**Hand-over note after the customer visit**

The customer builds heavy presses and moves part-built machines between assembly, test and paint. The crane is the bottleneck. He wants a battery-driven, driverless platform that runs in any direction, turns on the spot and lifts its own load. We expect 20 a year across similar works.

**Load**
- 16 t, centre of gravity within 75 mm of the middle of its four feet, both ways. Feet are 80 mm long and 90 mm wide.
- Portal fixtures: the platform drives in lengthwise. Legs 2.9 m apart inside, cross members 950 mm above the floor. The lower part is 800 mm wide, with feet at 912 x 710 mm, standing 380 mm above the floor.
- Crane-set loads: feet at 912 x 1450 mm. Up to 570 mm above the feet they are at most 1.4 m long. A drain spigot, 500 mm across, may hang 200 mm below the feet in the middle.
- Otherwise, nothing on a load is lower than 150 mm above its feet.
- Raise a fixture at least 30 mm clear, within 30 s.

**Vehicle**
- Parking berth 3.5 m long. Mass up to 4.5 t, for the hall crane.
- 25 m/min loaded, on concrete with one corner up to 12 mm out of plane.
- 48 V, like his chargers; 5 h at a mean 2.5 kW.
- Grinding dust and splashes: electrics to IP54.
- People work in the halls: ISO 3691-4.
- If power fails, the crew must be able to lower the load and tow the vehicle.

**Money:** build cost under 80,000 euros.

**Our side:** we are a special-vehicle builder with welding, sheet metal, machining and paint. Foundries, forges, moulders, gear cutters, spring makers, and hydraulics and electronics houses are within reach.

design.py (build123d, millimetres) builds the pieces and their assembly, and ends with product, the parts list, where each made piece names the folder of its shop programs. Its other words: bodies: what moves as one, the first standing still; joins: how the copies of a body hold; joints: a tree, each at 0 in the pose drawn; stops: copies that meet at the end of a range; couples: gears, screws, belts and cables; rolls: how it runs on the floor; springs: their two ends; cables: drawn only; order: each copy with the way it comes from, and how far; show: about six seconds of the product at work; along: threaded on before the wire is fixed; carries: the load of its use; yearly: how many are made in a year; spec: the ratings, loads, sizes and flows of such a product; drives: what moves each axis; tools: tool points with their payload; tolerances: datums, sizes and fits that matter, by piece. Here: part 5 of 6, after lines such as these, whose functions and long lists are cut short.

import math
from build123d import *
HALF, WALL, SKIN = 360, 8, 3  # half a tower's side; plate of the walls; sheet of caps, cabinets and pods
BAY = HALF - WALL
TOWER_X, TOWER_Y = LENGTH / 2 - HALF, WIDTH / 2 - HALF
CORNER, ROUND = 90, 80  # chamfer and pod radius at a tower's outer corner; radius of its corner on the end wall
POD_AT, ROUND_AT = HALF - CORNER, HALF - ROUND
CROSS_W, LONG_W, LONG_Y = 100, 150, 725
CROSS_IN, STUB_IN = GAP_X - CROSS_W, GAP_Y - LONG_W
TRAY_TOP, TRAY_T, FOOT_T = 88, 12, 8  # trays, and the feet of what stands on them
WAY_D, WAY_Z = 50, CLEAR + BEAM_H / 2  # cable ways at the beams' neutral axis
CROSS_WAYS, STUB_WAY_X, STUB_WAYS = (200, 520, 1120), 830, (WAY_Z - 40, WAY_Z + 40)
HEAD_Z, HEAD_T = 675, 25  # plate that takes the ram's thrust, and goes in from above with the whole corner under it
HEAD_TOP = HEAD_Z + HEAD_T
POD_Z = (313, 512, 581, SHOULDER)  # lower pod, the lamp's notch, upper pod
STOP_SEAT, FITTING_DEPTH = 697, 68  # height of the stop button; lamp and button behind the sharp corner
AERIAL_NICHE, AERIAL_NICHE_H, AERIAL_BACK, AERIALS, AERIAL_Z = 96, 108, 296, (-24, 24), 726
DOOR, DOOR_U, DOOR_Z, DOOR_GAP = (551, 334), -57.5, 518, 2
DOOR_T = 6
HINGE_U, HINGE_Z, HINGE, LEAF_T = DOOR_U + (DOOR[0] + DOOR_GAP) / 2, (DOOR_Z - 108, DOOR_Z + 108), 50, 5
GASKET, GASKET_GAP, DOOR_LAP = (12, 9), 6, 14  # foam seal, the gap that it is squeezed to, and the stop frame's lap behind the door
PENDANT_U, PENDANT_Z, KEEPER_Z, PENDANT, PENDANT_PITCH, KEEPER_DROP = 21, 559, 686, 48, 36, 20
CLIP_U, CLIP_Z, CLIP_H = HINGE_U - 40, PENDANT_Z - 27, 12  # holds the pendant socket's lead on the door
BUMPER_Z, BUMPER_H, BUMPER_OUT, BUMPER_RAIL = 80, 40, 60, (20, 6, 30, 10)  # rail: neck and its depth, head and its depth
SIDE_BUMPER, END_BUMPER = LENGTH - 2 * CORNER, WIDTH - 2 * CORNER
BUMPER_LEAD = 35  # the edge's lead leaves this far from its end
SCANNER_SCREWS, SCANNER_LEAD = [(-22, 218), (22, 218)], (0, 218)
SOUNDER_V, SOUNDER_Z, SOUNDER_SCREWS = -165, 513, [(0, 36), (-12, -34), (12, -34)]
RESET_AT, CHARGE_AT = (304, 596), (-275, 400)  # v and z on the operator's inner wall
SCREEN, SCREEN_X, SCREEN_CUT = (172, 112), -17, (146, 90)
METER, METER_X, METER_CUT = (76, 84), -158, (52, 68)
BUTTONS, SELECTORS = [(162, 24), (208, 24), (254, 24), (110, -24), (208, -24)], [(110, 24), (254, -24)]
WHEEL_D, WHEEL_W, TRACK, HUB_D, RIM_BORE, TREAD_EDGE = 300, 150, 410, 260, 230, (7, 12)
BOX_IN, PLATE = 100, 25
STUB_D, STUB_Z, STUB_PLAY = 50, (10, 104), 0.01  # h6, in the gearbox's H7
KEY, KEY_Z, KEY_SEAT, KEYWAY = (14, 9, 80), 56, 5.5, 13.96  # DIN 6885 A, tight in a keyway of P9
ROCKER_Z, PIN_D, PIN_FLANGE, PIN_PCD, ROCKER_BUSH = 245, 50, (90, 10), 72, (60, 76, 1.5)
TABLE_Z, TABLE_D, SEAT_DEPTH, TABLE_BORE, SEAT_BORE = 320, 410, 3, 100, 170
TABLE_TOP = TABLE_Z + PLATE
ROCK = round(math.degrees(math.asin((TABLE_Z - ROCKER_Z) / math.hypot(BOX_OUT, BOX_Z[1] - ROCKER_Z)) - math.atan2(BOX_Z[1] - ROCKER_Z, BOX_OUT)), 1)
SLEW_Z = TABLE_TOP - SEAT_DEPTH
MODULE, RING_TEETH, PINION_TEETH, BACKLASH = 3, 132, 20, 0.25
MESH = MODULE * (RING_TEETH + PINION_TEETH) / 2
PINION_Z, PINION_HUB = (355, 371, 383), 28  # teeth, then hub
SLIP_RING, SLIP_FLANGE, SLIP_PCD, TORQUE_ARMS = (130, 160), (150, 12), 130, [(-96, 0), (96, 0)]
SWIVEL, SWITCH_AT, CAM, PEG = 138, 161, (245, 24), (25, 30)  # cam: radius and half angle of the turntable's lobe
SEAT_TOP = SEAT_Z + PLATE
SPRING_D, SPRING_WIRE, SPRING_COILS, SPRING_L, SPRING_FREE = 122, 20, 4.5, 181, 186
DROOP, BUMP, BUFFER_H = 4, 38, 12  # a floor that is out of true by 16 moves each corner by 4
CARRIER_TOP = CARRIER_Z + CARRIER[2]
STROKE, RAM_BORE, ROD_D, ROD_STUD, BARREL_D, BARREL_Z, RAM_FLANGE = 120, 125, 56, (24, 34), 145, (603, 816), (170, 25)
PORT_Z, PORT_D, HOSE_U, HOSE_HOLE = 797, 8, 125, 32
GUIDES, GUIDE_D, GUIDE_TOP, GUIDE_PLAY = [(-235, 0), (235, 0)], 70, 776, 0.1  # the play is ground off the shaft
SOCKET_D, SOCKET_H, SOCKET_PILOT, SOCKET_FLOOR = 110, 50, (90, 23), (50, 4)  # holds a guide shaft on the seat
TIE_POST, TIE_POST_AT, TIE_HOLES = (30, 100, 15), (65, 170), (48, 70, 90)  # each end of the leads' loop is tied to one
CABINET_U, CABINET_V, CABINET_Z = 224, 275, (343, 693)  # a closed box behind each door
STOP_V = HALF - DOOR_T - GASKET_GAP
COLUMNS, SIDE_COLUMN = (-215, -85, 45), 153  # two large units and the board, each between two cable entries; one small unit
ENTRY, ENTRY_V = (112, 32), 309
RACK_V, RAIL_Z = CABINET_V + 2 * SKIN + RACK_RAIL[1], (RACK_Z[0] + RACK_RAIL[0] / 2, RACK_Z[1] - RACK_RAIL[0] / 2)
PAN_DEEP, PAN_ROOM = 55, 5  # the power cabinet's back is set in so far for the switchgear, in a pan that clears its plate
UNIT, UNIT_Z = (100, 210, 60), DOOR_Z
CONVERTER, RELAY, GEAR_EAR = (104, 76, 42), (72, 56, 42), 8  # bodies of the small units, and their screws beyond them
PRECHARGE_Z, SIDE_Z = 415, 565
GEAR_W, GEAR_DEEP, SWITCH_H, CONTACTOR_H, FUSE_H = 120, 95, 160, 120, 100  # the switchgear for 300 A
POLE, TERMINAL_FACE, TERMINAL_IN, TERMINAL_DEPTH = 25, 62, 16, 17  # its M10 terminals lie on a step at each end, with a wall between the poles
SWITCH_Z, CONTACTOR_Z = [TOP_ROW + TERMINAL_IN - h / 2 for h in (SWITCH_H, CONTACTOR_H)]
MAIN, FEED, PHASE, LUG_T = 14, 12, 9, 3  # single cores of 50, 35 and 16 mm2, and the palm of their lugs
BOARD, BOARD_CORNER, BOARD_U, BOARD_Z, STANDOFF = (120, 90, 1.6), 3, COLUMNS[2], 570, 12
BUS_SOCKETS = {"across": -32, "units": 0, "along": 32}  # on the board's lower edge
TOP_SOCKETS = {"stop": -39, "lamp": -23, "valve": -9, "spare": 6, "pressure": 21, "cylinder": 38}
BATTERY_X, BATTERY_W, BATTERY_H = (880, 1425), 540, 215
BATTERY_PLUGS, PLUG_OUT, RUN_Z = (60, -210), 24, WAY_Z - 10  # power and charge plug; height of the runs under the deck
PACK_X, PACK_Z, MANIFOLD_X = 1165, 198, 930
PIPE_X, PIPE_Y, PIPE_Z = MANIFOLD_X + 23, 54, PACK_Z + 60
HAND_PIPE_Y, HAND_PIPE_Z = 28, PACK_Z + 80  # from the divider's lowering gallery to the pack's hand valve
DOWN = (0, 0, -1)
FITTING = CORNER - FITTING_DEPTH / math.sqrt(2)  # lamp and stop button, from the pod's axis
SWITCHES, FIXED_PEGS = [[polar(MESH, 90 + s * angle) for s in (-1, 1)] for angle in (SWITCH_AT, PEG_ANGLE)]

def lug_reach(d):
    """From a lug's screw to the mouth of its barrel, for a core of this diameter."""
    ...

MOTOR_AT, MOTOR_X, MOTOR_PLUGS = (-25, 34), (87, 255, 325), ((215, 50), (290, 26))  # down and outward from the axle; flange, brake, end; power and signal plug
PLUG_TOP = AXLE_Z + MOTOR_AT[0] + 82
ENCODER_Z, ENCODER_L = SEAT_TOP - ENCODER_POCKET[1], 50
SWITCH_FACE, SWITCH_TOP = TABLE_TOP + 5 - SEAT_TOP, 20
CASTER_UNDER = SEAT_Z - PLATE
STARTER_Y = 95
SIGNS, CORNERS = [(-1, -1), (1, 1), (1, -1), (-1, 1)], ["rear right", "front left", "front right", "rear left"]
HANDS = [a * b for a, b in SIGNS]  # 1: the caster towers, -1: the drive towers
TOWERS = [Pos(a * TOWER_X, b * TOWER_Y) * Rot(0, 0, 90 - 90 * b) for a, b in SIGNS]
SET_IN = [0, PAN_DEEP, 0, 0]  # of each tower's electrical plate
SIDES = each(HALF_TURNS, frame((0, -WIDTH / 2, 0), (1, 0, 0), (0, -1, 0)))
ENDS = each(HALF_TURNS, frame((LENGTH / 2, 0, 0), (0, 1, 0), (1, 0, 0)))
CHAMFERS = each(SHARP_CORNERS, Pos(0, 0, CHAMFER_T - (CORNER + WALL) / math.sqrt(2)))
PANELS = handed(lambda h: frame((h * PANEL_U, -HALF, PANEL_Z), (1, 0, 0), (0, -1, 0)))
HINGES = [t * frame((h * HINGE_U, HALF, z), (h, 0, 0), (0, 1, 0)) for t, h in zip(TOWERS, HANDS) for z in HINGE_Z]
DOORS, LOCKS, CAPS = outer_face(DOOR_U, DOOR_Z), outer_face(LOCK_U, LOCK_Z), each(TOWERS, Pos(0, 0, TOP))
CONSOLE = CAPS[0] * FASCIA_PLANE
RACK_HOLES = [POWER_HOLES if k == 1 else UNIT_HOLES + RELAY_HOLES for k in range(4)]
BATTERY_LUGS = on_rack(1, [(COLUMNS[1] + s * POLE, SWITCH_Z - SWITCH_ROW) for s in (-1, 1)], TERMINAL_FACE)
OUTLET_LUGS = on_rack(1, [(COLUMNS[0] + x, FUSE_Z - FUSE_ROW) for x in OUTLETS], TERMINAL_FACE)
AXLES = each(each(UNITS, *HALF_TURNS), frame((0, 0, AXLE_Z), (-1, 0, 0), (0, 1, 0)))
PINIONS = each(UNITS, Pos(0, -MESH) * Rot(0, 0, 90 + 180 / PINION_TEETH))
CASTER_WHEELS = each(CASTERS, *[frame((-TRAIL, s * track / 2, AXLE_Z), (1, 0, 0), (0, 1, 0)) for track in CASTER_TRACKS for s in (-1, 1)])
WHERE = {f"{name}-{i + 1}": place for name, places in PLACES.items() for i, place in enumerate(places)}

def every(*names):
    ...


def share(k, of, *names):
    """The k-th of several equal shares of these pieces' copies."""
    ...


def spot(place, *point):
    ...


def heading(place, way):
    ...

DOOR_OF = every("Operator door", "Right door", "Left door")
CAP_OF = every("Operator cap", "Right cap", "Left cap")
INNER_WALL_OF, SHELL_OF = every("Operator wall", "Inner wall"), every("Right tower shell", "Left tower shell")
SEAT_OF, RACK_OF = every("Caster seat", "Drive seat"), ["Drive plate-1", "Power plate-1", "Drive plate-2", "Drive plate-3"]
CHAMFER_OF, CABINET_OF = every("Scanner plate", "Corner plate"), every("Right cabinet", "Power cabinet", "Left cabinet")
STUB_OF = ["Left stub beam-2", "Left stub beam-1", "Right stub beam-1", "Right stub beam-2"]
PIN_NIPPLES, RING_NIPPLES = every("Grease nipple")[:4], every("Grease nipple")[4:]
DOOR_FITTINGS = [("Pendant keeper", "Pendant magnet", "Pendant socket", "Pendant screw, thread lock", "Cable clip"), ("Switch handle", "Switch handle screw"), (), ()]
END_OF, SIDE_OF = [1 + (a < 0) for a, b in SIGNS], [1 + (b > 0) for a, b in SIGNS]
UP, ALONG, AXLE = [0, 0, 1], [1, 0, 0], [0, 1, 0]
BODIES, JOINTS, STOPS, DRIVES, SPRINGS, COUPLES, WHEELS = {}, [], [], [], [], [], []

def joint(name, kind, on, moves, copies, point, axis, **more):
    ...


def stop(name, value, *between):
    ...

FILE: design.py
for k, (corner, tower) in enumerate(zip(CORNERS, TOWERS)):
    lift, suspension, carrier, seat = f"{corner} lift", f"{corner} suspension", f"{corner} carrier", f"{corner} seat"
    ram = share(k, 4, "Cylinder barrel", "Cylinder rod")
    BODIES[carrier] = share(k, 4, "Carrier", "Cylinder rod")
    if k == 0:
        joint(lift, "slide", carrier, "chassis", [], spot(tower, 0, 0, CARRIER_TOP), UP, range=[0, STROKE])
    else:
        joint(lift, "slide", "chassis", carrier, BODIES[carrier], spot(tower, 0, 0, CARRIER_TOP), list(DOWN), range=[0, STROKE])
    stop(lift, 0, f"Carrier-{k + 1}", share(k, 4, "Guide housing")[0])
    stop(lift, STROKE, *ram)
    # rated: 67 bar on the 125 bore, on both stages of the pump; peak: the relief valve, on its small stage at 2 mm/s. Either takes the motor's 2.2 kW
    DRIVES.append({"joint": lift, "by": ram, "rated": 82000, "peak": 200000, "speed": 5, "brake": True})
    if k < 2:
        on_seat = share(k, 2, "Caster plate", "Caster screw")
    else:
        on_seat = share(k - 2, 2, "Tie post")[:1] + share(k - 2, 2, "Fixed peg", "Limit switch", "Swivel encoder", "Encoder screw", "Slewing inner ring", "Inner ring screw", "Slip ring stator", "Stator screw, thread lock")
    on_seat += share(k, 4, "Shaft socket", "Socket screw", "Guide shaft", "Spring post", "Bump buffer", "Suspension spring", "Post washer", "Post screw, thread lock")
    joint(suspension, "slide", carrier, seat, [SEAT_OF[k], *on_seat], spot(tower, 0, 0, SEAT_TOP), UP, range=[-DROOP, BUMP])
    stop(suspension, -DROOP, share(k, 4, "Post washer")[0], f"Carrier-{k + 1}")
    stop(suspension, BUMP, share(k, 4, "Bump buffer")[0], f"Carrier-{k + 1}")
    SPRINGS += [{"copy": c, "from": [seat, spot(WHERE[c])], "to": [carrier, spot(WHERE[c], 0, 0, SPRING_L)]} for c in share(k, 4, "Suspension spring")]
    if k < 2:
        joint(f"{corner} caster swivel", "hinge", seat, f"{corner} fork", [f"Caster fork-{k + 1}"], spot(tower, 0, 0, CASTER_UNDER), UP)
        for i in range(4 * k, 4 * k + 4):
            wheel = f"caster wheel {i + 1}"
            joint(wheel, "hinge", f"{corner} fork", wheel, share(i, 8, "Caster wheel", "Caster tyre"), spot(CASTER_WHEELS[i]), AXLE)
            WHEELS.append([wheel, f"Caster tyre-{i + 1}"])
    else:
        n, swivel, rocker, table, box = k - 2, f"{corner} swivel", f"{corner} rocker", f"{corner} turntable", f"{corner} wheel box"
        # no motor of its own: the two wheels steer it and hold it; its switches trip at 136 degrees, past the working range of 135 and ahead of the pegs
        on_table = share(n, 2, "Turntable", "Turntable grommet", "Stop peg", "Slewing outer ring", "Outer ring screw", "Slip ring rotor", "Rotor screw", "Rocker lug", "Rocker pin", "Pin screw")
        joint(swivel, "hinge", seat, table, on_table + PIN_NIPPLES[2 * n:2 * n + 2], spot(tower, 0, 0, SLEW_Z), UP, range=[-SWIVEL, SWIVEL])
        for value, peg in zip((-SWIVEL, SWIVEL), share(n, 2, "Fixed peg")):
            stop(swivel, value, f"Stop peg-{n + 1}", peg)
        joint(f"{corner} encoder", "hinge", seat, f"{corner} pinion", share(n, 2, "Encoder pinion", "Encoder shaft", "Pinion set screw"), spot(PINIONS[n], 0, 0, PINION_Z[1]), UP)
        COUPLES.append({"follows": f"{corner} encoder", "drive": swivel, "ratio": -RING_TEETH / PINION_TEETH, "between": share(n, 2, "Encoder pinion", "Slewing outer ring")})
        on_box = share(n, 2, "Box side", "Box end", "Rocker bush", "Tie plate", "Tie screw", "Gearmotor", "Bearing ring", "Ring screw", "Gearmotor screw", "Bearing cup", "Hub seal")
        joint(rocker, "hinge", table, box, on_box + RING_NIPPLES[2 * n:2 * n + 2], spot(tower, 0, 0, ROCKER_Z), heading(tower, ALONG), range=[-ROCK, ROCK])
        for i, value in ((2 * n, ROCK), (2 * n + 1, -ROCK)):
            stop(rocker, value, f"Box side-{i + 1}", f"Turntable-{n + 1}")
            wheel = f"drive wheel {i + 1}"
            joint(wheel, "hinge", box, wheel, share(i, 4, "Wheel spindle", "Gearmotor output", "Spindle key", "Spindle nut", "Bearing cone", "Wheel hub", "Drive tyre", "Wheel screw"), spot(AXLES[i], 0, 0, TRACK / 2), AXLE)
            DRIVES.append({"joint": wheel, "by": share(i, 4, "Gearmotor", "Gearmotor output"), "rated": 570, "peak": 1100, "speed": 200, "brake": True})  # 7 N m x 90 x 0.9
            WHEELS.append([wheel, f"Drive tyre-{i + 1}"])
    on_door = share(k, 4, "Hinge door leaf", "Hinge door screw", "Lock body", "Lock nut") + every(*DOOR_FITTINGS[k])
    door_joint, lock = f"{corner} door", f"{corner} lock"
    joint(door_joint, "hinge", "chassis", door_joint, [DOOR_OF[k], *on_door], spot(HINGES[2 * k], 0, 0, LEAF_T), heading(HINGES[2 * k], AXLE), range=[0, 180], after={lock: 90})
    stop(door_joint, 0, DOOR_OF[k], f"Door gasket-{k + 1}")
    stop(door_joint, 180, *share(2 * k, 8, "Hinge door leaf", "Hinge wall leaf"))
    joint(lock, "hinge", door_joint, lock, [f"Lock cam-{k + 1}"], spot(LOCKS[k]), heading(LOCKS[k], UP), range=[0, 90], holds_by=share(k, 4, "Lock cam", "Lock body"))

MOVING = {copy for copies in BODIES.values() for copy in copies}
BODIES["chassis"] = [copy for copy in WHERE if copy not in MOVING]

# ---------------------------------------------------------------- joins; all welds are MAG fillets, stitched on the thin sheets
JOINS = []


def join(how, first, second):
    """Each of the second copies to its share of the first."""
    JOINS.extend([first[i * len(first) // len(second)], copy, how] for i, copy in enumerate(second))


for beam in every("Cross beam"):
    join("weld", [beam], every("Long beam", "Inner beam"))
for beam in every("Inner beam"):
    join("weld", [beam], every("Joist"))
for side in ("Left stub beam", "Right stub beam"):
    for others in (every("Cross beam"), every("End wall"), every("Ledge"), every("Battery tray", "Pump tray")):
        join("weld", every(side), others)
join("weld", every("Cross beam"), every("Narrow diaphragm"))
join("weld", every("Long beam", "Left stub beam", "Right stub beam"), every("Wide diaphragm"))
join("weld", every("Long beam"), every("Belly plate"))
join("weld", every("Side wall")[::-1], every("Belly plate"))
join("weld", every("Inner beam")[::-1], every("Gusset"))
join("weld", every("Long beam"), every("Deck plate"))
join("weld", every("Inner beam"), every("Deck plate"))
join("weld", every("Deck plate")[::-1], every("Side wall"))
join("weld", ["Deck plate-1"], ["Deck plate-2"])
for wall in every("Side wall"):
    join("weld", [wall], every("Cross beam"))
for wall, behind in (("Side wall", "Side cover frame"), ("End wall", "End cover frame"), ("End wall", "Middle cover frame")):
    join("weld", every(wall), every(behind))
join("weld", every("Power cabinet"), every("Cabinet pan"))
for k in range(4):
    side, end, niche, ledges = f"Side wall-{SIDE_OF[k]}", f"End wall-{END_OF[k]}", f"Niche plate-{k + 1}", share(k, 4, "Head ledge")[::HANDS[k]]
    join("weld", [INNER_WALL_OF[k]], [f"Cross beam-{END_OF[k]}", SHELL_OF[k], side, CABINET_OF[k], *ledges[2:]])
    join("weld", [SHELL_OF[k]], [STUB_OF[k], end, f"Panel frame-{k + 1}"])
    join("weld", [side], [CHAMFER_OF[k], niche, CABINET_OF[k], *share(k, 4, "Lower pod skin", "Upper pod skin")])
    join("weld", [end], [CHAMFER_OF[k], niche, *ledges[:2], *share(k, 4, "Lower pod skin", "Upper pod skin")])
    join("weld", [niche], share(k, 4, "Pod floor", "Pod shelf", "Stop shelf"))
    join("weld", [CABINET_OF[k]], share(k, 4, "Door stop"))
    join("weld", every("Cabinet pan") if SET_IN[k] else [CABINET_OF[k]], share(k, 4, "Cabinet rail"))
    join("weld", [f"Head plate-{k + 1}"], share(k, 4, "Head rib", "Pillar"))
join("weld", ["Drive seat-1", "Head plate-3", "Drive seat-2", "Head plate-4"], every("Tie post"))
join("weld", CAP_OF, every("Cap corner"))
for how, first, second in (("weld", "Operator cap", "Aerial niche"), ("weld", "Load rail", "Rail lip"), ("weld", "Load rail", "Load stop"), ("weld", "Drive seat", "Fixed peg"), ("weld", "Service panel", "Panel pin"),
                           ("weld", "Turntable", "Stop peg"), ("weld", "Turntable", "Rocker lug"),  # lugs and box ends are held in line by a mandrel while they are welded
                           ("press", "Shaft socket", "Guide shaft"), ("press", "Guide housing", "Guide bush"), ("press", "Guide housing", "Guide wiper"), ("press", "Spring post", "Bump buffer"),
                           ("press", "Turntable", "Turntable grommet"), ("press", "Box end", "Rocker bush"), ("press", "Bearing ring", "Bearing cup"),
                           ("press", "Bearing ring", "Hub seal"), ("press", "Wheel spindle", "Bearing cone"), ("press", "Wheel spindle", "Spindle key"),
                           ("glue", "Pendant keeper", "Pendant magnet"), ("glue", "Operator door", "Cable clip"), ("glue", "Door stop", "Door gasket"),
                           ("glue", "Wheel hub", "Drive tyre"), ("glue", "Caster wheel", "Caster tyre"),  # a wheel coater casts and cures the tread on the blasted rim
                           ("glue", "Side bumper rail", "Side contact edge"), ("glue", "End bumper rail", "End contact edge")):  # slid on the rail, and glued at the ends only
    join(how, every(first), every(second))
for n in range(2):
    for end in share(n, 2, "Box end"):
        join("weld", [end], share(n, 2, "Box side"))
RACK_NUTS = [every("Rack nut")[sum(map(len, RACK_HOLES[:k])):][:len(RACK_HOLES[k])] for k in range(4)]
for rack, nuts in zip(RACK_OF, RACK_NUTS):
    join("press", [rack], nuts)
join("press", RACK_OF, every("Standoff"))
join("press", CABINET_OF, every("Slot grommet"))
join("press", every("Cross beam"), every("Way grommet")[:24])
join("press", every("Left stub beam", "Right stub beam"), every("Way grommet")[24:])


# ---------------------------------------------------------------- order of assembly
def put(copies, way=UP, travel=80):
    """Each copy comes in along that way of its own; those that come the same way share a step."""
    steps = {}
    for copy in copies:
        steps.setdefault(tuple(heading(WHERE[copy], way)), []).append(copy)
    return [{"put": those, "from": list(direction), "travel": travel} for direction, those in steps.items()]


def bring(copies, way=UP, travel=400):
    return [{"put": copies, "from": list(way), "travel": travel}]


def steer(copies, *moves):
    return [{"put": [copy], "path": [heading(WHERE[copy], move) for move in moves]} for copy in copies]


def aside(name, steps, way=UP, travel=400):
    return [{"group": name, "steps": steps}, *bring(["@" + name], way, travel)]


def close_beam(first, second):
    way = (WHERE[first].position - WHERE[second].position).normalized()
    return bring([first], [round(c) for c in way], 60) + bring([second], [-round(c) for c in way], 60)


def beam_steps(beams, diaphragms):
    return [step for i, beam in enumerate(beams) for step in aside(f"closed {beam.lower()}", bring([beam]) + close_beam(*diaphragms[2 * i:2 * i + 2]))]


def frame_steps():
    narrow, wide = every("Narrow diaphragm"), every("Wide diaphragm")
    steps = bring(["Cross beam-1"]) + close_beam(*narrow[:2]) + beam_steps(every("Long beam"), wide) + bring(every("Inner beam")) + bring(every("Joist")) + beam_steps(["Cross beam-2"], narrow[2:])
    steps += bring(every("Gusset", "Belly plate"), DOWN) + beam_steps(every("Left stub beam", "Right stub beam"), wide[4:]) + bring(every("Battery tray", "Pump tray")) + bring(every("Ledge"))
    steps += bring(["Deck plate-1"]) + bring(["Deck plate-2"]) + bring(INNER_WALL_OF, UP, 500)
    for k in range(4):
        steps += aside(f"{CORNERS[k]} shell", put([SHELL_OF[k]]) + put([f"Panel frame-{k + 1}"], DOWN), UP, 500)
    for n in range(2):
        steps += aside(f"side wall {n + 1}", put([f"Side wall-{n + 1}"]) + put(share(n, 2, "Side cover frame"), DOWN), heading(SIDES[n], UP), 100)
        steps += aside(f"end wall {n + 1}", put([f"End wall-{n + 1}"]) + put(share(n, 2, "End cover frame", "Middle cover frame"), DOWN), heading(ENDS[n], UP), 100)
    for k in range(4):
        outward = heading(TOWERS[k], AXLE)
        box = bring([CABINET_OF[k]]) + (put(every("Cabinet pan")) if SET_IN[k] else [])
        steps += aside(f"{CORNERS[k]} cabinet", box + bring(share(k, 4, "Cabinet rail"), outward, 150) + bring([f"Door stop-{k + 1}"], outward, 100), UP, 420)
    steps += put(CHAMFER_OF) + bring(every("Niche plate"), UP, 420) + bring(every("Head ledge"), UP, 140)
    steps += bring(every("Pod floor")[::2], UP, 520) + bring(every("Pod shelf"), UP, 320) + bring(every("Pod floor")[1::2], UP, 250) + bring(every("Stop shelf"), UP, 140)
    return steps + put(every("Lower pod skin", "Upper pod skin"), (1, 1, 0), 100)


def fitting_steps():
    steps = put(every("Way grommet", "Slot grommet"), UP, 20) + put(every("Scanner hood"))
    for n in range(2):
        steps += bring(share(n, 2, "Laser scanner", "Scanner window"), heading(CHAMFERS[n], UP), 120)
    steps += put(every("Scanner screw"))
    for k in range(4):
        button = bring([f"Button plate-{k + 1}"]) + bring(share(k, 4, "Stop button", "Stop button head")) + put([f"Pod nut-{k + 1}"])
        steps += aside(f"{CORNERS[k]} stop button", button, UP, 180)
    steps += put(every("Button plate screw"), UP, 140) + steer(every("Corner lamp"), (0, 0, 22), (70, 70, 0))
    steps += put(every("Sounder"), DOWN) + put(every("Sounder screw", "Reset button", "Charge socket")) + steer(every("Reset nut"), (0, 0, 60), (-100, 0, 0)) + steer(every("Charge socket nut"), (0, 0, 90), (0, -500, 0))
    mounted = [every("Industrial PC", "Safety controller", "Safety relay"), every("Main switch", "Contactor", "Fuse block", "Precharge unit", "DC converter")]
    mounted += [share(n, 2, "Servo drive", "Brake release") for n in range(2)]
    screws = share(0, 3, "Unit screw"), every("Switchgear screw, thread lock"), share(1, 3, "Unit screw"), share(2, 3, "Unit screw")
    for k in range(4):
        wired = put([RACK_OF[k]]) + put(RACK_NUTS[k]) + put(share(k, 4, "Standoff"), DOWN) + put(share(k, 4, "Corner board") + mounted[k]) + put(share(k, 4, "Board screw") + screws[k], UP, 110)
        wired += (put(every("Busbar", "Plus link", "Minus link")) + put(every("Busbar screw, thread lock"))) if k == 1 else []
        steps += aside(f"{CORNERS[k]} electrics", wired, heading(TOWERS[k], AXLE), 150)
    steps += put(every("Plate screw, thread lock", "Door gasket"), UP, 140) + put(every("Battery lug", "Feed lug", "Pump lug")) + put(every("Battery lug screw, thread lock", "Outlet screw, thread lock"))
    return steps + put(every("Shroud"), DOWN) + put(every("Shroud screw"))


def hub_steps(i):
    inner, outer = share(2 * i, 8, "Bearing cup", "Bearing cone"), share(2 * i + 1, 8, "Bearing cup", "Bearing cone")
    one = lambda name: [f"{name}-{i + 1}"]
    steps = put(one("Bearing ring")) + put(outer) + put(one("Hub seal")) + put(one("Wheel spindle"), UP, 200) + put(inner, UP, 140) + put(one("Spindle nut"), DOWN, 100) + put(one("Spindle key") + RING_NIPPLES[i:i + 1])
    return aside(f"hub {i + 1}", steps, heading(AXLES[i], UP), 120)


def drive_unit_steps(n):
    mine = lambda *names: share(n, 2, *names)
    steps = bring(mine("Turntable")) + bring(mine("Stop peg")) + bring(mine("Rocker lug"), DOWN) + bring(mine("Slewing outer ring", "Slewing inner ring")) + put(mine("Outer ring screw"))
    seat = bring(mine("Drive seat")) + bring(mine("Fixed peg"), DOWN) + bring(mine("Tie post")[:1]) + bring(mine("Limit switch")) + bring(mine("Swivel encoder", "Encoder shaft")) + put(mine("Encoder screw"))
    steps += aside(f"drive seat {n + 1}", seat + bring(mine("Encoder pinion"), DOWN) + put(mine("Pinion set screw"), UP, 20)) + put(mine("Inner ring screw"))
    steps += bring(mine("Slip ring stator", "Slip ring rotor")) + put(mine("Rotor screw", "Stator screw, thread lock", "Turntable grommet"), UP, 110)
    box = bring(mine("Box side")[:1]) + bring(mine("Box end")) + bring(mine("Box side")[1:]) + put(mine("Rocker bush"), DOWN)
    steps += aside(f"wheel box {n + 1}", box, DOWN) + put(mine("Rocker pin")) + put(mine("Pin screw") + PIN_NIPPLES[2 * n:2 * n + 2])
    for i in (2 * n, 2 * n + 1):
        steps += bring(share(i, 4, "Gearmotor", "Gearmotor output"), DOWN) + hub_steps(i) + put(share(i, 4, "Ring screw", "Gearmotor screw"))
    steps += put(mine("Tie plate")) + put(mine("Tie screw"))
    for i in (2 * n, 2 * n + 1):
        steps += aside(f"wheel {i + 1}", put([f"Wheel hub-{i + 1}"]) + put([f"Drive tyre-{i + 1}"], UP, 140), heading(AXLES[i], UP), 140)
    return steps + put(mine("Wheel screw"))


def corner_steps(k):
    """The whole corner is built and tried on the floor, and then lowered into its tower."""
    mine = lambda *names: share(k, 4, *names)
    steps = drive_unit_steps(k - 2) if k > 1 else bring(share(k, 2, "Caster plate", "Caster fork", "Caster wheel", "Caster tyre")) + bring([SEAT_OF[k]]) + put(share(k, 2, "Caster screw"))
    head = bring(mine("Head plate")) + bring(mine("Head rib", "Pillar")) + (bring(share(k - 2, 2, "Tie post")[1:], DOWN) if k > 1 else [])
    for i in (2 * k, 2 * k + 1):
        low, high = share(i, 8, "Guide bush")
        steps += aside(f"shaft {i + 1}", bring([f"Shaft socket-{i + 1}"]) + bring([f"Guide shaft-{i + 1}"]))
        head += aside(f"guide {i + 1}", bring([f"Guide housing-{i + 1}"]) + bring([low], DOWN) + bring([high]) + bring([f"Guide wiper-{i + 1}"], DOWN), DOWN)
    steps += put(mine("Socket screw"), UP, 400) + bring(mine("Spring post")) + bring(mine("Bump buffer")) + bring(mine("Suspension spring")) + bring(mine("Carrier"))
    steps += bring(mine("Post washer")) + bring(mine("Post screw, thread lock")) + aside(f"{CORNERS[k]} head", head + put(mine("Housing screw"), UP, 200))
    steps += bring(mine("Cylinder barrel", "Cylinder rod")) + put(mine("Cylinder screw"), UP, 140)
    steps += put(mine("Port ring"), UP, 20) + steer(mine("Holding valve"), (0, 0, 3), (80, 0, 0)) + put(mine("Valve screw"), UP, 40)
    lowered = {"put": [f"@{CORNERS[k]} corner"], "path": [heading(TOWERS[k], move) for move in ((0, 0, 20), (0, -12, 0), (0, 0, 880))]}  # it hangs a little inboard while its wheels pass the cabinet
    return bring(mine("Head shim"), UP, 160) + [{"group": f"{CORNERS[k]} corner", "steps": steps}, lowered] + put(mine("Head screw"), UP, 200)


def cover_steps():
    steps = bring(every("Power pack", "Flow divider", "Battery")) + put(every("Tray screw, thread lock"), UP, 260)
    console = bring(["Aerial niche-1"], DOWN) + put(every("Aerial", "Fascia")) + put(every("Touch screen", "Battery meter", "Push button", "Selector switch")) + put(every("Console screw", "Console nut", "Aerial nut"), UP, 40)
    for k in range(4):
        steps += aside(f"{CORNERS[k]} cap", bring([CAP_OF[k]]) + bring([f"Cap corner-{k + 1}"]) + (console if k == 0 else []), UP, 140)
        fitted = put([DOOR_OF[k]]) + put(share(k, 4, "Lock body")) + put(share(k, 4, "Lock nut")) + put(share(k, 4, "Lock cam"), DOWN)
        fitted += (put(every("Cable clip", "Pendant keeper", "Pendant socket")) + put(every("Pendant screw, thread lock", "Pendant magnet")) if k == 0 else [])
        fitted += (put(every("Switch handle")) + put(every("Switch handle screw")) if k == 1 else [])
        fitted += put(share(k, 4, "Hinge door leaf", "Hinge wall leaf")) + put(share(k, 4, "Hinge door screw"))
        swing = {"at": spot(TOWERS[k], HANDS[k] * (DOOR_U - DOOR[0] / 2 + DOOR_LAP), STOP_V, DOOR_Z), "axis": UP, "angle": 4 * HANDS[k]}  # the lock's tongue is hooked behind the door stop
        steps += [{"group": f"{CORNERS[k]} door", "steps": fitted}, {"put": [f"@{CORNERS[k]} door"], "turn": swing, "path": [heading(TOWERS[k], way) for way in ((HANDS[k] * 9.5, 0.7, 0), (0, 80, 0))]}]
        steps += aside(f"{CORNERS[k]} service panel", put([f"Service panel-{k + 1}"]) + put(share(k, 4, "Panel pin"), DOWN), heading(PANELS[k], UP), 80)
    steps += put(every("Hinge wall screw", "Lid")) + put(every("Lid screw, thread lock", "Side cover", "End cover", "Middle cover")) + put(every("Cover screw"))
    steps += bring(every("Battery cover", "Pump cover"), UP, 520) + put(every("Bay screw", "Narrow hatch", "Wide hatch", "Filler hatch")) + put(every("Hatch screw"))
    for n in range(2):
        steps += aside(f"rail {n + 1}", put([f"Load rail-{n + 1}"]) + put([f"Rail lip-{n + 1}", *share(n, 2, "Load stop")]))
    steps += put(every("Centre pad", "Ridge")) + put(every("Rail screw", "Ridge screw")) + put(every("Channel cover", "Eye plate")) + put(every("Channel screw, thread lock", "Eye plate screw, thread lock", "Eye bolt"))
    steps += put(every("Side bumper rail", "End bumper rail")) + put(every("Bumper screw"))
    return steps + put(every("Side contact edge"), ALONG, SIDE_BUMPER + 20) + put(every("End contact edge"), ALONG, END_BUMPER + 20)


# ---------------------------------------------------------------- cables and hoses
CABLES = []
HEAVY, BUS, SIGNAL, LEAD, BEND = 16, 10, 7, 5, 3.2  # diameters, and the radius of a bend in diameters
HYBRID, PIPE = 8, 12  # brake and encoder lead; steel pipe
SOCKET_V, ROWS, FRONT_V = RACK_V + STANDOFF + 2, (302, 315), 322  # planes in a cabinet: the board's sockets, two rows through each entry, and in front of them
UNIT_LOW, UNIT_TOP, LINK_Z, ROOF_Z = UNIT_Z - UNIT[1] / 2 + 15, UNIT_Z + UNIT[1] / 2 - 15, 470, HEAD_TOP + 12
UNIT_SIDES = [u + s * UNIT[0] / 2 for u in COLUMNS[:2] for s in (-1, 1)]
WALL_U, WALL_Z = 8 - BAY, (303, 324, 334)  # along the inner wall, clear of seat and motors: feed pair, line, single leads
STUB_U, INNER_V, OUTER_V = STUB_WAY_X - TOWER_X, CROSS_WAYS[1] - TOWER_Y, CROSS_WAYS[2] - TOWER_Y
FITTING_UV, LINK_X, ABREAST, OVER_CARRIER = POD_AT + FITTING, CROSS_IN - 100, HEAVY / 2 + 0.5, CARRIER_TOP + 20
OUT_OF_PAN, PAN_V = {1: (632, 674), -1: (490, 420)}, (SOCKET_V - PAN_DEEP, FRONT_V - PAN_DEEP)


def cable(d, *runs, finish="black rubber"):
    """Each run is a body and the corners of the way on it; between two runs the cable hangs free."""
    through = []
    for body, corners in runs:
        corners = [Vector(corner) for corner in corners]
        ways = [(b - a).normalized() for a, b in zip(corners, corners[1:])]
        marks = [(corners[0], ways[0])]
        for corner, a, b in zip(corners[1:], ways, ways[1:]):
            reach = BEND * d * math.tan(math.radians(a.get_angle(b) / 2))
            marks += [(corner - a * reach, a), (corner + b * reach, b)]
        marks.append((corners[-1], ways[-1]))
        through += [[body, [round(c, 1) for c in point], [round(c, 3) for c in way]] for point, way in marks]
    CABLES.append({"d": d, "finish": finish, "through": through})


def fixed(d, corners, finish="black rubber"):
    cable(d, ("chassis", corners), finish=finish)


def beside(corners, offset):
    """The same way for a neighbour in the bundle, which starts at this offset."""
    corners, offset = [Vector(corner) for corner in corners], Vector(offset)
    ways = [(b - a).normalized() for a, b in zip(corners, corners[1:])]
    moved = [corners[0] + offset]
    for corner, a, b in zip(corners[1:], ways, [*ways[1:], ways[-1]]):
        offset = offset - a * (offset.dot(a + b) / a.dot(a + b))
        moved.append(corner + offset)
    return moved


def both_poles(d, corners, across=UP, lugs=()):
    """From its lug, each core drops to the level of the first corner."""
    for i, (s, finish) in enumerate(((1, "red rubber"), (-1, "black rubber"))):
        way = beside(corners, Vector(across) * s * (d + 1) / 2)
        if lugs:
            mouth = Vector(spot(lugs[i], 0, -lug_reach(d), d / 2))
            way[:1] = [mouth, (mouth.X, mouth.Y, way[0].Z)]
        fixed(d, way, finish)


def in_tower(k, *points):
    return [(SIGNS[k][0] * (TOWER_X + u), SIGNS[k][1] * (TOWER_Y + v), z) for u, v, z in points]


def on(place, *points):
    return [spot(place, *point) for point in points]


def socket_u(k, name):
    return BOARD_U - HANDS[k] * {**TOP_SOCKETS, **BUS_SOCKETS}[name]


def from_board(k, name, z, *points, aside=0):
    """Out of a socket of the tower's board to the height z, and on through the points. From a board in the pan, a lead first comes forward to the cable entries."""
    u, side, v = socket_u(k, name) + aside, 1 if name in TOP_SOCKETS else -1, SOCKET_V - SET_IN[k]
    stays = CABINET_Z[0] < z < CABINET_Z[1]
    forward = [(u, v, OUT_OF_PAN[side][0]), (u, SOCKET_V, OUT_OF_PAN[side][1])] if SET_IN[k] and not stays else []
    return in_tower(k, (u, v, BOARD_Z + side * BOARD[1] / 2), *forward, (u, v if stays else SOCKET_V, z), *points)


def level(z, *points):
    return [(u, v, z) for u, v in points]


def up_into_unit(u, v, z):
    return [(u, v, z), (u, v, UNIT_LOW)]


# in each tower: stop button and lamp in the pod; holding valve, its pressure sensor and the ram's encoder under the lid
for k, h in enumerate(HANDS):
    z, button = ROOF_Z + 18, STOP_SEAT - 37
    fixed(LEAD, from_board(k, "stop", z - 8 * h, (240, 290, z - 8 * h), (240, 290, button), (FITTING_UV - 10, FITTING_UV - 3.5, button)), "yellow rubber")
    fixed(LEAD, from_board(k, "lamp", z, (240, SOCKET_V, z), *level(LINK_Z - 5, (240, SOCKET_V), (FITTING_UV, FITTING_UV)), (FITTING_UV, FITTING_UV, POD_Z[1] - 20)), "grey rubber")
    for name, z, end in (("cylinder", PORT_Z - 6, [(120, 130), (120, 0), (BARREL_D / 2, 0)]), ("pressure", PORT_Z + 2, [(-105, 130), (-105, 20)]), ("valve", PORT_Z + 10, [(-165, 130), (-165, 15)])):
        u = socket_u(k, name)
        fixed(LEAD, from_board(k, name, ROOF_Z, (u, 200, ROOF_Z), *level(z, (u, 200), (u, 130), *end)), "grey rubber")
    if k != 1:  # the board's drop to the two large units, and the link between them
        fixed(SIGNAL, from_board(k, "units", LINK_Z, *level(LINK_Z, (15, FRONT_V), (UNIT_SIDES[3], FRONT_V))), "violet rubber")
        fixed(SIGNAL, in_tower(k, *level(LINK_Z, (UNIT_SIDES[2], FRONT_V), (UNIT_SIDES[1], FRONT_V))), "violet rubber")
    if k < 2:
        u = socket_u(k, "spare")
        way = [*level(ROOF_Z + 8, (u, 245), (215, 245)), *level(OVER_CARRIER, (215, 245), (280, 240), (334, 186), (334, SOUNDER_V)), (334, SOUNDER_V, SOUNDER_Z + 44)]
        fixed(LEAD, from_board(k, "spare", ROOF_Z + 8, *way))
    else:  # the brake release, to the brake terminals of both drives
        for u, z, end in ((SIDE_COLUMN - 10, 650, COLUMNS[1] - 15), (SIDE_COLUMN + 10, 660, COLUMNS[0] - 20)):
            fixed(LEAD, in_tower(k, (u, FRONT_V + 5, SIDE_Z + RELAY[0] / 2), *level(z, (u, FRONT_V + 5), (end, FRONT_V + 5)), (end, FRONT_V + 5, UNIT_TOP)), "yellow rubber")


def to_stub_way(wall_u, z, u, end_z=STUB_WAYS[1]):
    """From the inner wall into the upper way of the stub beam."""
    return [*level(z, (wall_u, -140), (u, -220), (u, -295)), (u, -295, end_z)]


# one line of 24 V, CAN, stop loops and enable lines: from the safety relay through the four boards, and back to the safety controller's inputs
LINE_U, ROUND_WELL = WALL_U + 3, to_stub_way(WALL_U + 3, WALL_Z[1], STUB_U + 10)
ACROSS_BAY = [from_board(k, "across", WALL_Z[1], *level(WALL_Z[1], (socket_u(k, "across") - 57, 338), (LINE_U, 338)), *ROUND_WELL) for k in range(4)]
PAST_WHEELS = [(-30, OUTER_V - 14)] * 2 + [(-50, OUTER_V + 25)] * 2  # outside the circle that the castor or the drive unit sweeps
ALONG_SIDE = [from_board(k, "along", 300, *level(300, PAST_WHEELS[k], (-160, OUTER_V - 14), (-300, OUTER_V - 14)), (-300, OUTER_V - 14, WAY_Z)) for k in range(4)]
RELAY_ENDS = SIDE_Z - RELAY[0] / 2, SIDE_Z + RELAY[0] / 2
fixed(BUS, in_tower(0, (UNIT_SIDES[1] - 10, 320, UNIT_TOP), *level(668, (UNIT_SIDES[1] - 10, 320), (SIDE_COLUMN, 320)), (SIDE_COLUMN, 320, RELAY_ENDS[1])), "violet rubber")
fixed(BUS, from_board(0, "across", LINK_Z - 10, (SIDE_COLUMN, ENTRY_V, LINK_Z - 10), (SIDE_COLUMN, ENTRY_V, RELAY_ENDS[0])), "violet rubber")
for there, back in ((ALONG_SIDE[0], ALONG_SIDE[2]), (ACROSS_BAY[2], ACROSS_BAY[1]), (ALONG_SIDE[1], ALONG_SIDE[3])):
    fixed(BUS, there + back[::-1], "violet rubber")
fixed(BUS, ACROSS_BAY[3] + in_tower(0, *ROUND_WELL[::-1], (LINE_U, ROWS[0], WALL_Z[1]), *up_into_unit(-245, ROWS[0], WALL_Z[1])), "violet rubber")

# 48 V: battery, main switch, contactor and fuse block, joined by busbars; from there to the drives and the power pack
PLUG_X, PLUG_FACE = BATTERY_X[0] - PLUG_OUT / 2, BATTERY_X[0] - PLUG_OUT
SWITCH_SIDE, PRECHARGE_SIDES = COLUMNS[1] + GEAR_W / 2, [COLUMNS[1] + s * RELAY[0] / 2 for s in (-1, 1)]
CONVERTER_LOW, FEED_U, LOW_WAY, CONTACTOR_TOP = SIDE_Z - CONVERTER[0] / 2, -235, STUB_WAYS[0], CONTACTOR_Z + CONTACTOR_H / 2
LUG_V = RACK_V - PAN_DEEP + TERMINAL_FACE
TO_BATTERY = in_tower(1, *level(LOW_WAY, (COLUMNS[1], LUG_V + MAIN / 2), (-215, LUG_V + MAIN / 2), (STUB_U + 2, 210), (STUB_U + 2, -570)))
both_poles(MAIN, TO_BATTERY + level(RUN_Z, (PLUG_X, BATTERY_PLUGS[0] + 70), (PLUG_X, BATTERY_PLUGS[0] + 30)), lugs=BATTERY_LUGS)
FEED_WAYS = {2: (ROWS[0], [*level(WALL_Z[0], (FEED_U, ROWS[0]), (WALL_U, ROWS[0])), *to_stub_way(WALL_U, WALL_Z[0], STUB_U - 8, STUB_WAYS[1] - 4)]), 3: (ROWS[0], [(FEED_U, ROWS[0], WAY_Z)])}
for k, (v, way) in FEED_WAYS.items():
    both_poles(FEED, in_tower(1, *way) + in_tower(k, *way[:0:-1], *up_into_unit(FEED_U, v, way[0][2])), lugs=OUTLET_LUGS[2 * k - 4:])
    both_poles(FEED, in_tower(k, *up_into_unit(-190, ENTRY_V, 385)[::-1], *up_into_unit(-110, ENTRY_V, 385)), AXLE)


def to_starter(side):
    """From the inner way of a front tower, beside its hose, to the start contactor of the power pack."""
    far, near = side * (CROSS_WAYS[1] + ABREAST), side * (CROSS_WAYS[0] + ABREAST)
    return [*level(RUN_Z, (-LINK_X - 30, far), (-LINK_X - 30, near), (100 - PACK_X, near)), (100 - PACK_X, side * STARTER_Y, PACK_Z)]


both_poles(PHASE, in_tower(1, *level(RUN_Z, (COLUMNS[0] + 38, LUG_V + PHASE / 2), (-305, 200), (-305, INNER_V + ABREAST))) + to_starter(1), lugs=OUTLET_LUGS[4:])
# the converter takes the switch's tap; the precharge unit bridges the contactor, works its coil and passes CAN on to the battery
fixed(SIGNAL, in_tower(1, *level(LINK_Z + 20, (SWITCH_SIDE, PAN_V[1]), (SIDE_COLUMN - 25, PAN_V[1])), (SIDE_COLUMN - 25, PAN_V[1], CONVERTER_LOW)), "orange rubber")
fixed(SIGNAL, from_board(1, "units", LINK_Z - 5, (SIDE_COLUMN - 30, PAN_V[0], LINK_Z - 5), (SIDE_COLUMN - 30, PAN_V[0], CONVERTER_LOW), aside=4), "violet rubber")
fixed(LEAD, from_board(1, "units", PRECHARGE_Z + 15, (PRECHARGE_SIDES[1], PAN_V[0], PRECHARGE_Z + 15), aside=-4), "violet rubber")
for d, v, finish in ((LEAD, PAN_V[0], "black rubber"), (SIGNAL, PAN_V[1], "orange rubber")):
    way = (PRECHARGE_SIDES[0], PRECHARGE_Z + 15), (sum(COLUMNS[:2]) / 2, PRECHARGE_Z + 15), (sum(COLUMNS[:2]) / 2, 650), (-200, 650), (-200, CONTACTOR_TOP)
    fixed(d, in_tower(1, *[(u, v, z) for u, z in way]), finish)
fixed(LEAD, in_tower(1, *level(PRECHARGE_Z - 15, (COLUMNS[1], RACK_V - PAN_DEEP + RELAY[2]), (COLUMNS[1], 318)), *level(LOW_WAY - 25, (COLUMNS[1], 318), (STUB_U - 16, 150), (STUB_U - 16, -250)), (STUB_U - 16, -330, LOW_WAY))
      + [(STUB_WAY_X - 16, BATTERY_PLUGS[0], LOW_WAY), (PLUG_FACE, BATTERY_PLUGS[0], RUN_Z - 10)], "violet rubber")
# the charge lead, and its pilot contact, which locks the drives out
CHARGE_Y = -CROSS_WAYS[1] - ABREAST
fixed(HEAVY, in_tower(0, (30 - HALF, *CHARGE_AT), (-275, *CHARGE_AT), (-275, INNER_V + ABREAST, RUN_Z))
      + [(-CROSS_IN, CHARGE_Y, RUN_Z), *level(RUN_Z - 24, (70 - CROSS_IN, CHARGE_Y), (LINK_X, CHARGE_Y), (LINK_X, -440)), *level(RUN_Z, (LINK_X, -330), (LINK_X, BATTERY_PLUGS[1]), (PLUG_FACE, BATTERY_PLUGS[1]))], "orange rubber")
fixed(LEAD, in_tower(0, (25 - HALF, CHARGE_AT[0], CHARGE_AT[1] - 15), *level(WALL_Z[2], (25 - HALF, CHARGE_AT[0]), (WALL_U, -200), (WALL_U, 319)), *up_into_unit(-260, 319, WALL_Z[2])), "yellow rubber")

# contact edges and scanners go straight to the safety controller, and the scanners' Ethernet to the PC
EDGE_IN, EDGE_OUT, TRUNK_Z, TRUNK_U, LANE = HALF - CORNER - BUMPER_LEAD, HALF + BUMPER_RAIL[3], WAY_Z + 9, 330, 8


def from_scanner(n, side, straight):
    return on(CHAMFERS[n], *[(SCANNER_LEAD[0] + side * (SIGNAL + 0.5) / 2, SCANNER_LEAD[1], z) for z in (SKIN, -straight)])


def from_side_edge(v, z):
    return [*level(BUMPER_Z, (EDGE_IN, EDGE_OUT), (EDGE_IN, v)), (EDGE_IN, v, z)]


def from_end_edge(u, z):
    return [*level(BUMPER_Z, (EDGE_OUT, EDGE_IN), (u, EDGE_IN)), (u, EDGE_IN, z)]


fixed(SIGNAL, from_scanner(0, 1, 35) + in_tower(0, (200, 312, SCANNER_LEAD[1] + 12), (100, 318, SCANNER_LEAD[1] + 12), *up_into_unit(-60, 318, SCANNER_LEAD[1] + 12)), "green rubber")
fixed(SIGNAL, from_scanner(0, -1, 45) + in_tower(0, (200, 284, SCANNER_LEAD[1]), (100, 318, SCANNER_LEAD[1]), *up_into_unit(-168, 318, SCANNER_LEAD[1])), "yellow rubber")
fixed(LEAD, in_tower(0, *from_end_edge(TRUNK_U, 206), (200, 318, 206), *up_into_unit(-178, 318, 206)), "yellow rubber")
fixed(LEAD, in_tower(0, *from_side_edge(318, 198), *up_into_unit(-186, 318, 198)), "yellow rubber")
# six leads in one bundle from the front left tower: its edges and its scanner's two, the converter's second output, and the contactor's mirror contact
TRUNK = in_tower(1, *level(TRUNK_Z, (TRUNK_U, 100), (TRUNK_U, -335), (-265, -335), (-320, INNER_V)))
TRUNK += [(LINK_X - 60, y, z) for y, z in ((CROSS_WAYS[1], TRUNK_Z), (480, TRUNK_Z), (430, RUN_Z), (-430, RUN_Z), (-480, TRUNK_Z), (-CROSS_WAYS[1], TRUNK_Z))]
TRUNK += in_tower(0, *level(TRUNK_Z, (-322, INNER_V), (-322, 202)), *up_into_unit(COLUMNS[0], ENTRY_V, TRUNK_Z))
LOWER, UPPER = TRUNK_Z - LANE / 2, TRUNK_Z + LANE / 2


def in_trunk(lane, z):
    return beside(TRUNK, (lane * LANE, 0, z - TRUNK_Z))


fixed(LEAD, in_tower(1, (COLUMNS[0], 285, CONTACTOR_TOP), *level(655, (COLUMNS[0], 285), (-18, 285)), (-18, 285, 420), (-2, 315, 370), *level(LOWER, (-2, 315), (60, 306), (200, 306), (TRUNK_U - LANE, 184)))
      + in_trunk(-1, LOWER)[1:])
fixed(SIGNAL, in_tower(1, (SIDE_COLUMN + 27, PAN_V[1], CONVERTER_LOW), (SIDE_COLUMN + 27, PAN_V[1], LINK_Z), (92, 317, 385), *level(LOWER, (92, 317), (205, 317), (TRUNK_U, 192))) + in_trunk(0, LOWER)[1:], "red rubber")
fixed(LEAD, in_tower(1, *from_end_edge(TRUNK_U + LANE, LOWER)) + in_trunk(1, LOWER)[1:], "yellow rubber")
fixed(LEAD, in_tower(1, *from_side_edge(335, UPPER), (TRUNK_U, 215, UPPER)) + in_trunk(0, UPPER)[1:], "yellow rubber")
fixed(SIGNAL, from_scanner(1, -1, 35) + in_tower(1, (TRUNK_U + LANE, 200, SCANNER_LEAD[1]), (TRUNK_U + LANE, 130, UPPER)) + in_trunk(1, UPPER)[1:], "yellow rubber")
fixed(SIGNAL, from_scanner(1, 1, 45) + in_tower(1, (TRUNK_U - LANE, 200, SCANNER_LEAD[1]), (TRUNK_U - LANE, 130, UPPER)) + in_trunk(-1, UPPER)[1:-3]
      + in_tower(0, *level(UPPER, (LANE - 322, 140), (-150, 305)), *up_into_unit(-100, 305, UPPER)), "green rubber")

# pressure, return and hand lowering pipe between power pack and flow divider, hoses from there to the holding valves, and the leads of start contactor and lowering valve
for s in (-1, 1):
    fixed(PIPE, [(35 - PACK_X, s * PIPE_Y, PIPE_Z), (-PIPE_X - 10, s * PIPE_Y, PIPE_Z)], "zinc steel")
fixed(PIPE, level(HAND_PIPE_Z, (8 - PACK_X, 0), (60 - PACK_X, 0), (-PIPE_X - 60, -HAND_PIPE_Y), (-PIPE_X - 10, -HAND_PIPE_Y)), "zinc steel")
for k, (a, b) in enumerate(SIGNS):
    if a < 0:
        riser = -235, -275
        start = level(LOW_WAY, (-MANIFOLD_X, b * 90), (-MANIFOLD_X, b * 125)) + in_tower(k, *level(LOW_WAY, (STUB_U, -HALF - LONG_W - 30), (STUB_U, -345), riser))
    else:
        near, far, riser = b * (CROSS_WAYS[0] - ABREAST), b * (CROSS_WAYS[1] - ABREAST), (-215, INNER_V - ABREAST)
        start = level(WAY_Z, (-MANIFOLD_X, b * 90), (-MANIFOLD_X, near)) + level(RUN_Z, (-LINK_X, near), (-LINK_X, far)) + in_tower(k, (*riser, RUN_Z))
    fixed(HEAVY, start + in_tower(k, *level(OVER_CARRIER, riser, (-HOSE_U, -180), (-HOSE_U, 0)), (-HOSE_U, 0, PORT_Z - 38)))
VALVE_Z, DOWN_TO_WALL = TRAY_TOP + 152, [(95, 320, 650), *level(WALL_Z[2], (95, 320), (60, 346), (WALL_U, 346))]
fixed(LEAD, from_board(2, "spare", 650, *DOWN_TO_WALL, (WALL_U, -270, WALL_Z[2]), (WALL_U + 2, INNER_V + ABREAST, RUN_Z)) + to_starter(-1))
fixed(LEAD, from_board(3, "spare", 650, *DOWN_TO_WALL, *to_stub_way(WALL_U, WALL_Z[2], STUB_U - 8, VALVE_Z), (STUB_U - 8, -HALF - LONG_W - 40, VALVE_Z)) + level(VALVE_Z, (-MANIFOLD_X, 100), (-MANIFOLD_X, 18)))

# the drive units: three phases and a brake and encoder lead to each motor, in flexible chain cable. A slip ring takes the swivel. The lift is taken by a rolling
# loop, 530 long or more from tie post to tie post, whose radius is never under nine diameters
LOOP_LANES, LOOP_U, ARCH_Z = [224 + 11 * i for i in range(4)], 180, HEAD_TOP + 35
LOOP_LAYERS = [(HEAD_Z - TIE_POST[2] - rise, SEAT_TOP + TIE_POST[2] + rise) for rise in (4.5, 14.5, 24)]
for k in (2, 3):
    seat, table, box, tower = *[f"{CORNERS[k]} {body}" for body in ("seat", "turntable", "wheel box")], TOWERS[k]

    def through_loop(d, u, lane, layer, points, finish):
        high, low = LOOP_LAYERS[layer]
        cable(d, ("chassis", in_tower(k, (u, ROWS[1], UNIT_TOP), *level(ARCH_Z, (u, ROWS[1]), (u, lane)), *level(high, (u, lane), (LOOP_U, lane)))), (seat, in_tower(k, (LOOP_U, lane, low), *points)), finish=finish)

    for layer, s in enumerate((1, -1)):
        for i, lane in enumerate(LOOP_LANES):
            d, finish, u = *((PHASE, "orange rubber") if i < 3 else (HYBRID, "green rubber")), 16.5 - 11 * i
            through_loop(d, COLUMNS[1 - layer] + 14 + 11 * i, lane, layer, level(LOOP_LAYERS[layer][1], (u, lane), (u, math.sqrt((SLIP_RING[0] / 2) ** 2 - u ** 2))), finish)
            (x, _), y, z = MOTOR_PLUGS[i == 3], MOTOR_AT[1] + (11 * (i - 1) if i < 3 else 0), TABLE_Z - 11
            way = [(25 - 7 * i, 4 + 7 * i, TABLE_TOP), *level(z, (25 - 7 * i, 4 + 7 * i), (78 - 5 * i, 54 + 11 * i), (160 if i < 3 else 200, 54 + 11 * i))]
            way += [(x, y, z), (x, y, z - 30)] if i < 3 else [(x, y, PLUG_TOP + 45), (x, y, PLUG_TOP + 25)]
            cable(d, (table, on(tower, *[(s * a, -s * b, c) for a, b, c in way])), (box, on(tower, (s * x, -s * y, PLUG_TOP + 5), (s * x, -s * y, PLUG_TOP))), finish=finish)
    (x, y), top = SWITCHES[0], SEAT_TOP + SWITCH_TOP
    for i, (u, v, z) in enumerate(((abs(x), y, top), (0, -MESH, ENCODER_Z + ENCODER_L), (-abs(x), y, top))):
        lane, beside_ring = LOOP_LANES[i + 1], -82 - 7 * i
        through_loop(LEAD, -208 - 6 * i, lane, 2, [(beside_ring, lane, LOOP_LAYERS[2][1]), *level(LINK_Z, (beside_ring, -110 - 15 * i), (u, v)), (u, v, z)], "grey rubber")

# the operator's tower: controls to the safety controller; screen, meter and aerials to the PC
CLIP_V, PENDANT_V = HALF - DOOR_T - CLIP_H, 332
for x, y in BUTTONS + SELECTORS:
    u, v = COLUMNS[0] + 0.6 * (182 - x), ROWS[0] + (7 if y < 0 else 0)
    fixed(4, in_tower(0, (u, v, UNIT_TOP), (u, v, HEAD_TOP + 5)) + on(CONSOLE, (x, y - 3, -33)), "grey rubber")
fixed(SIGNAL, in_tower(0, (-45, ROWS[0], UNIT_TOP), (-45, ROWS[0], ARCH_Z)) + on(CONSOLE, (SCREEN_X, 0, -54), (SCREEN_X, 0, -24)), "grey rubber")
fixed(LEAD, in_tower(0, (-60, ROWS[0], UNIT_TOP), *level(ROOF_Z + 12, (-60, ROWS[0]), (-30, 262))) + on(CONSOLE, (METER_X, 0, -74), (METER_X, 0, -24)), "grey rubber")
for i, v in enumerate(AERIALS):
    u, z, near = -125 - 5 * i, 773 - 5 * i, 18 - AERIAL_BACK
    fixed(3, in_tower(0, (u, ROWS[0], UNIT_TOP), *level(HEAD_TOP + 5, (u, ROWS[0]), (u, 240)), *level(z, (u - 70, 200), (near, 150), (near, v)), *level(AERIAL_Z, (near, v), (8 - AERIAL_BACK, v))))
fixed(LEAD, in_tower(0, (34 - HALF, *RESET_AT), (UNIT_SIDES[0], *RESET_AT)), "grey rubber")
cable(LEAD, (f"{CORNERS[0]} door", in_tower(0, (PENDANT_U + 12, CLIP_V, PENDANT_Z), (CLIP_U, CLIP_V, PENDANT_Z), (CLIP_U, CLIP_V, CLIP_Z - 5))),
      ("chassis", in_tower(0, (195, PENDANT_V, 400), (195, PENDANT_V, 380), *up_into_unit(-200, PENDANT_V, 380))), finish="grey rubber")


def fit(size, d, z, x=0, y=0, **more):
    """The band of a round face of this diameter, as drawn, whose axis runs along z."""
    return {"at": [x + d / 2, y, z], "size": size, **more}


def drawing(datums, *features):
    return {"general": "ISO 2768-mK", "datums": datums, "features": list(features)}


# every seat, pilot, journal and keyway has its own band; the rest is ISO 2768-mK
KEYWAY_END = {"at": [STUB_D / 2 - KEY_SEAT + 2, 0, KEY_Z + KEY[2] / 2], "size": "JS9"}  # 14 P9, on its flanks and its ends, which one finishing pass cuts
SEAT_DRAWING = drawing([[0, SEAT_BORE, -PLATE], [GUIDES[0][0], 0, -PLATE / 2]], *[fit("H7", SOCKET_PILOT[0], -PLATE / 2, u) for u, v in GUIDES])
